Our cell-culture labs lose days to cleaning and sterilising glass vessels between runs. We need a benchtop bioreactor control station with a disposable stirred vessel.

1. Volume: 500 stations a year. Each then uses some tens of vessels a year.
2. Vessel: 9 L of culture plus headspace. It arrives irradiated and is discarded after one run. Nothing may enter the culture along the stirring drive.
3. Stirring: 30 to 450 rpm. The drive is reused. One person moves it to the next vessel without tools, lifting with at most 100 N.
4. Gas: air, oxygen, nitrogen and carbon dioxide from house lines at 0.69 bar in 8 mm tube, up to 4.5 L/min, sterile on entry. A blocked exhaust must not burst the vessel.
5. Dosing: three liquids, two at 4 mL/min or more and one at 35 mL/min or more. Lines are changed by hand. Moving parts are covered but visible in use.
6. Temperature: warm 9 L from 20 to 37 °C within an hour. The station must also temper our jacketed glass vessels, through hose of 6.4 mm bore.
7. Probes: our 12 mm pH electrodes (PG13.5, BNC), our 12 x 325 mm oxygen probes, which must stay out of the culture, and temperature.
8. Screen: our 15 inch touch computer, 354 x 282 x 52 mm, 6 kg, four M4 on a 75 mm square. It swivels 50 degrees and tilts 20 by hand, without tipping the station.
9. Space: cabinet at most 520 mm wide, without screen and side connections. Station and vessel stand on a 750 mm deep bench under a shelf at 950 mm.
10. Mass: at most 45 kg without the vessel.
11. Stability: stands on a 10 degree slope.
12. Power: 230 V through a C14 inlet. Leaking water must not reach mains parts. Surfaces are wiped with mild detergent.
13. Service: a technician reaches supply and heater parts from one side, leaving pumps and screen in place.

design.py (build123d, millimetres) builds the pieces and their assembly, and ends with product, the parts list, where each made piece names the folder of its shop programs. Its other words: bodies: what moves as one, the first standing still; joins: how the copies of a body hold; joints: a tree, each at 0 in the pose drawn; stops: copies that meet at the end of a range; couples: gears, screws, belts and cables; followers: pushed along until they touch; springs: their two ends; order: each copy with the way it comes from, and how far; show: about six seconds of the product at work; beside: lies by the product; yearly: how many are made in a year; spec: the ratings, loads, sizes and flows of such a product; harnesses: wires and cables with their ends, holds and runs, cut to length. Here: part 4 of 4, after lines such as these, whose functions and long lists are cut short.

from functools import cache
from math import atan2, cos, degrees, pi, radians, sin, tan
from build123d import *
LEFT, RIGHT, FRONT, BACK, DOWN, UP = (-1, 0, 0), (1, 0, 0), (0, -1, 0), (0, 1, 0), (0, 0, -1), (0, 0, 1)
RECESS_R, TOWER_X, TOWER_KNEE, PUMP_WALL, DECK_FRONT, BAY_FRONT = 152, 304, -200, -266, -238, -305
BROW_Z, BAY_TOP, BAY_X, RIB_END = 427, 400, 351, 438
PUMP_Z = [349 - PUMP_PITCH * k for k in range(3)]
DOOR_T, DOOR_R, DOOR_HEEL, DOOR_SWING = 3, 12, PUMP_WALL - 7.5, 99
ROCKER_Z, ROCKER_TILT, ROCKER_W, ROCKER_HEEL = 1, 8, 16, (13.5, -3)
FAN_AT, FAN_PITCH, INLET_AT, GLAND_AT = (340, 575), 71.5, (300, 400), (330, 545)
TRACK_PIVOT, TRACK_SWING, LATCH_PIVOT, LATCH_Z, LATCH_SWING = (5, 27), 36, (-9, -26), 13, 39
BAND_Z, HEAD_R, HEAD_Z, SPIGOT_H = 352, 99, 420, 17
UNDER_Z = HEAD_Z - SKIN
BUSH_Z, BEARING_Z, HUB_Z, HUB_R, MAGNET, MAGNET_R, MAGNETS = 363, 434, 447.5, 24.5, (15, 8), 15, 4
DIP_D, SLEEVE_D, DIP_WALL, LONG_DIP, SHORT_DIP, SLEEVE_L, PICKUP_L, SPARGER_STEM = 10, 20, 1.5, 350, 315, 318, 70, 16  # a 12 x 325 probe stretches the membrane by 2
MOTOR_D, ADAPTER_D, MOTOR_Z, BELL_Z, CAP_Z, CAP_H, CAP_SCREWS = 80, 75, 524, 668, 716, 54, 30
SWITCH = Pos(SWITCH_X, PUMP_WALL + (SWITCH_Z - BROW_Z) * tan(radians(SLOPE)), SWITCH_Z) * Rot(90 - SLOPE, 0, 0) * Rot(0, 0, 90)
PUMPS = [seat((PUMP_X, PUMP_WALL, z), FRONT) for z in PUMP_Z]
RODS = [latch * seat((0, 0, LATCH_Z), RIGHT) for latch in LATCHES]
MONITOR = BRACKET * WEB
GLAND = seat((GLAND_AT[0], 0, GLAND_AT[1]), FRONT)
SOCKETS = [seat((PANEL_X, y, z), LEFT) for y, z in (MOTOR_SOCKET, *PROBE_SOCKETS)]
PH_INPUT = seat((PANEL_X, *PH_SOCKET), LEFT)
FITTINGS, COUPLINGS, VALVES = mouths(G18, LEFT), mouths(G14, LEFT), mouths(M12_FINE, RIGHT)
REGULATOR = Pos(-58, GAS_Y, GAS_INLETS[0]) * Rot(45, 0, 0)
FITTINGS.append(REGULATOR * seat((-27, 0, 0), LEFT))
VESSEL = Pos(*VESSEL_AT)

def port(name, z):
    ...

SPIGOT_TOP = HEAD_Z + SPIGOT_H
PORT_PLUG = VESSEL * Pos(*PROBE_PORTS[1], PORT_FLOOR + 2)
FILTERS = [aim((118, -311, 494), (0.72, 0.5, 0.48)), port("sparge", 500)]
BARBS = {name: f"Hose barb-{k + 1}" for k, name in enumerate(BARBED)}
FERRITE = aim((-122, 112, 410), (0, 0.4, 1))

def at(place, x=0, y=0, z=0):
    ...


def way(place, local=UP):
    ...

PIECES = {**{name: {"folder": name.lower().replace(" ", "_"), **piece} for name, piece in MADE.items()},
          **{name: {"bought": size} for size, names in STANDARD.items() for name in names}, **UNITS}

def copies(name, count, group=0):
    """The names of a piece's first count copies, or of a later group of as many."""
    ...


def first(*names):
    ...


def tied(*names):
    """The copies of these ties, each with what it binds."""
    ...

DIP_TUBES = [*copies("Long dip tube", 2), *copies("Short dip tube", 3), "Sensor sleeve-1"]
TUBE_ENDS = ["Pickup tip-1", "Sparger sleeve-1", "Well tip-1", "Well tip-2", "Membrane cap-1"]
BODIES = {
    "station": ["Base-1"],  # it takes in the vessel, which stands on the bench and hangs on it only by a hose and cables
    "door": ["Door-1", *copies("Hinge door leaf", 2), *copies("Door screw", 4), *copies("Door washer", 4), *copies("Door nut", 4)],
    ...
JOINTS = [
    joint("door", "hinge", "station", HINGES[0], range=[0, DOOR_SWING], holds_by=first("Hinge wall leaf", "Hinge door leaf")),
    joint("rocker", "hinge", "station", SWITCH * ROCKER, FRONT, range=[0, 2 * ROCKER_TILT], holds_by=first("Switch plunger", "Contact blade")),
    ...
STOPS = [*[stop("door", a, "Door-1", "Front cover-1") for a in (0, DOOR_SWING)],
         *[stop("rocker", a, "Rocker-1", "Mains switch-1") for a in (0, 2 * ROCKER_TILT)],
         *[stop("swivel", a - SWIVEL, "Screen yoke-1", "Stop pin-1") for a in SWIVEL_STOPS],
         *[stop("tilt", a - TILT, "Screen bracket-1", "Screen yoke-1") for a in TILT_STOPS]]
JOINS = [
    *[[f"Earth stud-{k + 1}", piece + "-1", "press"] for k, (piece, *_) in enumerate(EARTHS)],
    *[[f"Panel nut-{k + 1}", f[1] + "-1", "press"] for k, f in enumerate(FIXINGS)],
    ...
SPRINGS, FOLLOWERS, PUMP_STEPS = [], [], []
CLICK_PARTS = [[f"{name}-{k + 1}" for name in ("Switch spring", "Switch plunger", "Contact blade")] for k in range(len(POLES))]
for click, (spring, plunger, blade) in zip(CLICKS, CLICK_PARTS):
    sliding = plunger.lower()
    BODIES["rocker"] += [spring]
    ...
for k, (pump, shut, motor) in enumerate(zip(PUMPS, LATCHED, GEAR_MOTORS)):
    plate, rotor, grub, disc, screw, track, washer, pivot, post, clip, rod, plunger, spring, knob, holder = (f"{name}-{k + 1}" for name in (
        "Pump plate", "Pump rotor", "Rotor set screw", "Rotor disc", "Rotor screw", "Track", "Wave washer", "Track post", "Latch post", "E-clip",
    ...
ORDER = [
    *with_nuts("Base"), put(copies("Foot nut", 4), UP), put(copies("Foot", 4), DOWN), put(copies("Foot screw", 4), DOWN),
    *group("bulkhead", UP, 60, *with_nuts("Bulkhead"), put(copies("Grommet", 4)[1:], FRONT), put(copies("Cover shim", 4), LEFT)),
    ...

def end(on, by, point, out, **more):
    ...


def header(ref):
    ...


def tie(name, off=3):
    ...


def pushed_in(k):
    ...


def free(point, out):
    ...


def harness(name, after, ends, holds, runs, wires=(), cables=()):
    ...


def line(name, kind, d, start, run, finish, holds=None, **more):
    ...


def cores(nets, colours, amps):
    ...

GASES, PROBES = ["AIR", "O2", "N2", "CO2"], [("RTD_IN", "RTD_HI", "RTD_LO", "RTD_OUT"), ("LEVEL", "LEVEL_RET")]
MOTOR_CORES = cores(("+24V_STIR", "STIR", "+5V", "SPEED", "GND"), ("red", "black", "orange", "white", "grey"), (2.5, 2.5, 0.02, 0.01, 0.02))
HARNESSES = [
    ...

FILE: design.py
    harness("Oxygen input", "@services", {"board": header("J12"), "socket": end("Signal socket-3", "solder", at(SOCKETS[3], z=-15), RIGHT, row=UP, pitch=3)},
            {}, [["board", 210, (80, 190, 415), "socket"]], [],
            [{"kind": "2x0.14 screened cable", "d": 3.5, "from": "board", "to": "socket", "cores": cores(("CATHODE", "ANODE"), ("white", "grey"), (0.001, 0.001))}]),
    harness("pH input", "@services", {"board": header("J13"), "socket": end("Electrode socket-1", "solder", at(PH_INPUT, z=-12), RIGHT, row=UP, pitch=3)},
            {}, [["board", 240, (85, 215, 425), "socket"]], [],
            [{"kind": "RG178 coax", "d": 1.8, "from": "board", "to": "socket", "cores": cores(("PH", "MID"), ("white", "grey"), (0.001, 0.001))}]),
    harness("Screen", "@services", {"board": header("J9"), "screen": end("Screen-1", "Micro-Fit 2x2", at(MONITOR, -75, 70), way(MONITOR, DOWN),
                                                                         row=way(MONITOR, RIGHT), fitted_in_place=True)},
            {"t": tie("screen"), "gland": {"by": "Cable gland-1", "at": at(GLAND, z=12), "along": BACK, "after": "@hood"}},
            [["board", 155, "t", 285, (265, 100, 530), (305, 120, 545), (GLAND_AT[0], 56, GLAND_AT[1]), "gland", 305, (325, -85, 640), "screen"]], [],
            [{"kind": "4x0.5 cable", "d": 5.7, "from": "board", "to": "screen",
              "cores": cores(("+24V_SCREEN", "GND", "TXD", "RXD"), ("red", "black", "white", "grey"), (1.3, 1.3, 0.01, 0.01))}]),

    # Outside. The level lead has no probe on it; the supply and drain hoses go on to the room's services
    line("Motor cable", "5x0.75 rubber cable", 8.6, end("Motor end bell-1", "lead", at(VESSEL, -22, 33.4, BELL_Z + 38), (-0.45, 0.8, -0.4)),
         [605, (71, -165, 619), (49, -120, 504), (2, -50, 432), (-59, 20, 381), (-108, 72, 370), "ferrite", 79],
         end("Motor socket-1", "M17 6", at(SOCKETS[0], z=78), LEFT, drawn="Motor plug-1"),
         {"ferrite": {"by": "Ferrite-1", "at": at(FERRITE), "along": way(FERRITE)}}, cores=MOTOR_CORES),
    line("Thermometer lead", "white 4x0.14 cable", 3.5, end("Signal socket-1", "M12 4", at(SOCKETS[1], z=4), LEFT, keyed="label"),
         [1020, (-120, 185, 420), (-134, 185, 351), (-99, 120, 252), (-44, 20, 186), (34, -70, 215), (170, -120, 350), (215, -185, 440), (212, -255, 462)],
         end("Thermometer-1", "lead", at(port("thermowell", SPIGOT_TOP + 8)), UP), cores=cores(PROBES[0], ("red", "red", "white", "white"), [0.001] * 4)),
    line("Level lead", "white 2x0.14 cable", 3, end("Signal socket-2", "M12 4", at(SOCKETS[2], z=4), LEFT, keyed="label"),
         [1075, (-85, 205, 400), (-60, 200, 200), (-150, 180, 130), (-205, 170, 90), (-110, 160, 40), (-40, 150, 3), (-179, 150, 3), (-320, 185, 3)],
         free((-385, 235, 5), (0.6, -0.8, 0)), cores=cores(PROBES[1], ("red", "white"), (0.001, 0.001))),
    line("Gas supply", "white PU hose", 8, pushed_in(5), [46], free(at(FITTINGS[-1], z=65), RIGHT)),
    line("Drain", "black PA hose", 8, pushed_in(3), [335, (-60, 190, 200), (-104, 200, 131), (-139, 215, 70)],
         free((-110, 290, 5), (-0.3, -0.95, 0))),
    line("Cooling water", "black PA hose", 8, pushed_in(4), [185, (-62, 200, 45)], free((-70, 300, 5), FRONT)),
]


# ---------------------------------------------------------------- product: ratings and handling

def act(name, moved, grip, point, by, curve, hold="Base-1"):
    return {"act": name, "joint": moved, "from": curve[0][0], "to": curve[-1][0], "grip": grip, "at": point, "hold": hold, "by": by,
            "curve": curve, "source": "worked"}


def flow(medium, bar, start, finish, clear):
    return {"of": medium, "bar": bar, "in": start, "out": finish, "bore": clear}


UNLATCH = [[0, 15], [6, 8], [20, 0.5], [LATCH_SWING, 0.1]]
SPEC = {  # grams is the most that it may weigh; range_c is the plastic vessel's
    "grams": 40000, "volts": 230, "watts": 700, "rpm": 500, "range_c": [5, 45], "meets": ["water", "dilute acid", "dilute base"],
    "hot": {"Cartridge heater-1": 120},
    "mates": [["Head plate-1", "PG13.5 port"], ["Head plate-1", "electrode 12 hole"], ["Port plug-1", "PG13.5 fitting"],
              ["Luer-1", "luer female"], ["Luer cap-1", "luer male"], ["Screen bracket-1", "VESA 75"]],
    "wetted": [*first("Container", "Collar", "Head plate", "Bearing carrier", "Bearing housing", "Stirrer shaft", "Magnet hub", "Hub lid",
                      "Impeller", "Port plug", "Port O-ring", "Bush", "Sparger", "Bearing outer ring", "Bearing inner ring",
                      "Feed hose", "Acid hose", "Base hose", "Inoculum hose", "Sparge hose", "Exhaust hose"),
               *BARBS.values(), *copies("Luer", 4), *copies("Luer cap", 4), *copies("Port cap", 2), *copies("Gas filter", 2),
               *DIP_TUBES, *TUBE_ENDS, *tied("Tip tie", "Membrane tie")],
    "flows": [flow("air", 0.69, at(FITTINGS[-1], z=15), at(port("sparge", UNDER_Z - LONG_DIP)), 2),
              flow("air", 0.05, at(port("exhaust", HEAD_Z)), at(FILTERS[0], z=-33), 4),
              flow("water", 0.69, at(FITTINGS[4], z=15), at(FITTINGS[3], z=15), 2)],
    "loads": [{"in": "Gas manifold-1", "bar": 0.69}, {"in": "Water block-1", "bar": 0.69}, {"joint": "stirrer", "newton_metres": 0.28},
              {"joint": "pump 3", "newton_metres": 0.35}, {"in": "Container-1", "bar": 0.2}],  # the relief valve's setting
    "acts": [
        act("fitting nut", "plug", "Port plug-1", at(PORT_PLUG, z=18), [first("Port plug", "Port O-ring")], [[0, 450], [130, 30], [2560, 10]], "Container-1"),
        act("lift", "drive", "Stirrer motor-1", at(VESSEL, z=600), [*copies("Drive magnet", MAGNETS), *copies("Driven magnet", MAGNETS)],
            [[0, 84], [5, 55], [10, 44], [45, 36]], "Container-1"),
        act("open the pump guard", "door", "Door-1", (BAY_X + 2, BAY_FRONT + 1.5, PUMP_Z[1]), ["bought torque hinges"], [[0, 3.5], [5, 3], [DOOR_SWING, 3]]),
        act("unlatch a pump", "latch 2", "Latch knob-2", at(RODS[1], z=42), ["Latch spring-2", ["Plunger-2", "Track-2"]], UNLATCH),
        act("unlatch the fast pump", "latch 3", "Latch knob-3", at(RODS[2], z=42), ["Latch spring-3", ["Plunger-3", "Track-3"]], UNLATCH),
        act("swing the track open", "track 2", "Track-2", at(PUMPS[1], 1, -33, 26), [["Wave washer-2", "Track-2"]], [[0, 0.6], [TRACK_SWING, 0.8]]),
        act("latch a pump", "latch 1", "Latch knob-1", at(RODS[0], z=42), ["Latch spring-1", first("Plunger", "Track")],
            [[0, 0.1], [-21, 0.1], [-24, 32], [-32, 10], [-LATCH_SWING, 2]]),
        act("set the gas pressure", "regulator", "Regulator adjuster-1", at(REGULATOR, z=89), ["the bought regulator's spring"], [[0, 40], [1080, 100]]),
        act("key press", "rocker", "Rocker-1", at(SWITCH, -12, 0, 7.5), [by for spring, *pair in CLICK_PARTS for by in (spring, pair)],
            [[0, 4.9], [4, 4.6], [ROCKER_TILT, 0.9], [12, -2.2], [2 * ROCKER_TILT, -2.4]]),
        act("swivel the screen", "swivel", "Screen-1", at(MONITOR, 165, 0, 40), ["Disc spring-1", first("Swivel washer", "Screen yoke")], [[0, 27], [2, 24], [45, 24]]),
        act("tilt the screen", "tilt", "Screen-1", at(MONITOR, 0, 132, 40), [*copies("Disc spring", 3)[1:], ["Friction washer-2", "Screen bracket-1"]],
            [[0, 62], [-2, 58], [-19, 56]]),
    ],
}

product = {
    "name": "Benchtop bioreactor", "yearly": 500, "pieces": PIECES, "bodies": BODIES, "joins": JOINS, "joints": JOINTS, "stops": STOPS,
    "couples": [{"follows": "stirrer", "drive": "motor", "ratio": 1, "between": first("Driven magnet", "Drive magnet")}],  # by magnets, without touching
    "followers": FOLLOWERS, "springs": SPRINGS, "harnesses": HARNESSES, "order": ORDER, "spec": SPEC, "beside": ["Beaker-1"],
    "show": [{"light": True, "seconds": 0.3}, {"move": {"door": 90, "swivel": 20, "tilt": -10}, "seconds": 1}, {"move": {"track 1": 30}, "seconds": 0.6},
             {"move": {"track 1": 0}, "seconds": 0.6}, {"move": {"latch 1": -LATCH_SWING}, "seconds": 0.6}, {"move": {"door": 0}, "seconds": 0.8},
             {"move": {"motor": 1440, "pump 1": 216, "pump 2": 216, "pump 3": 1800, "fan": 3600}, "seconds": 3, "steady": True}],
}
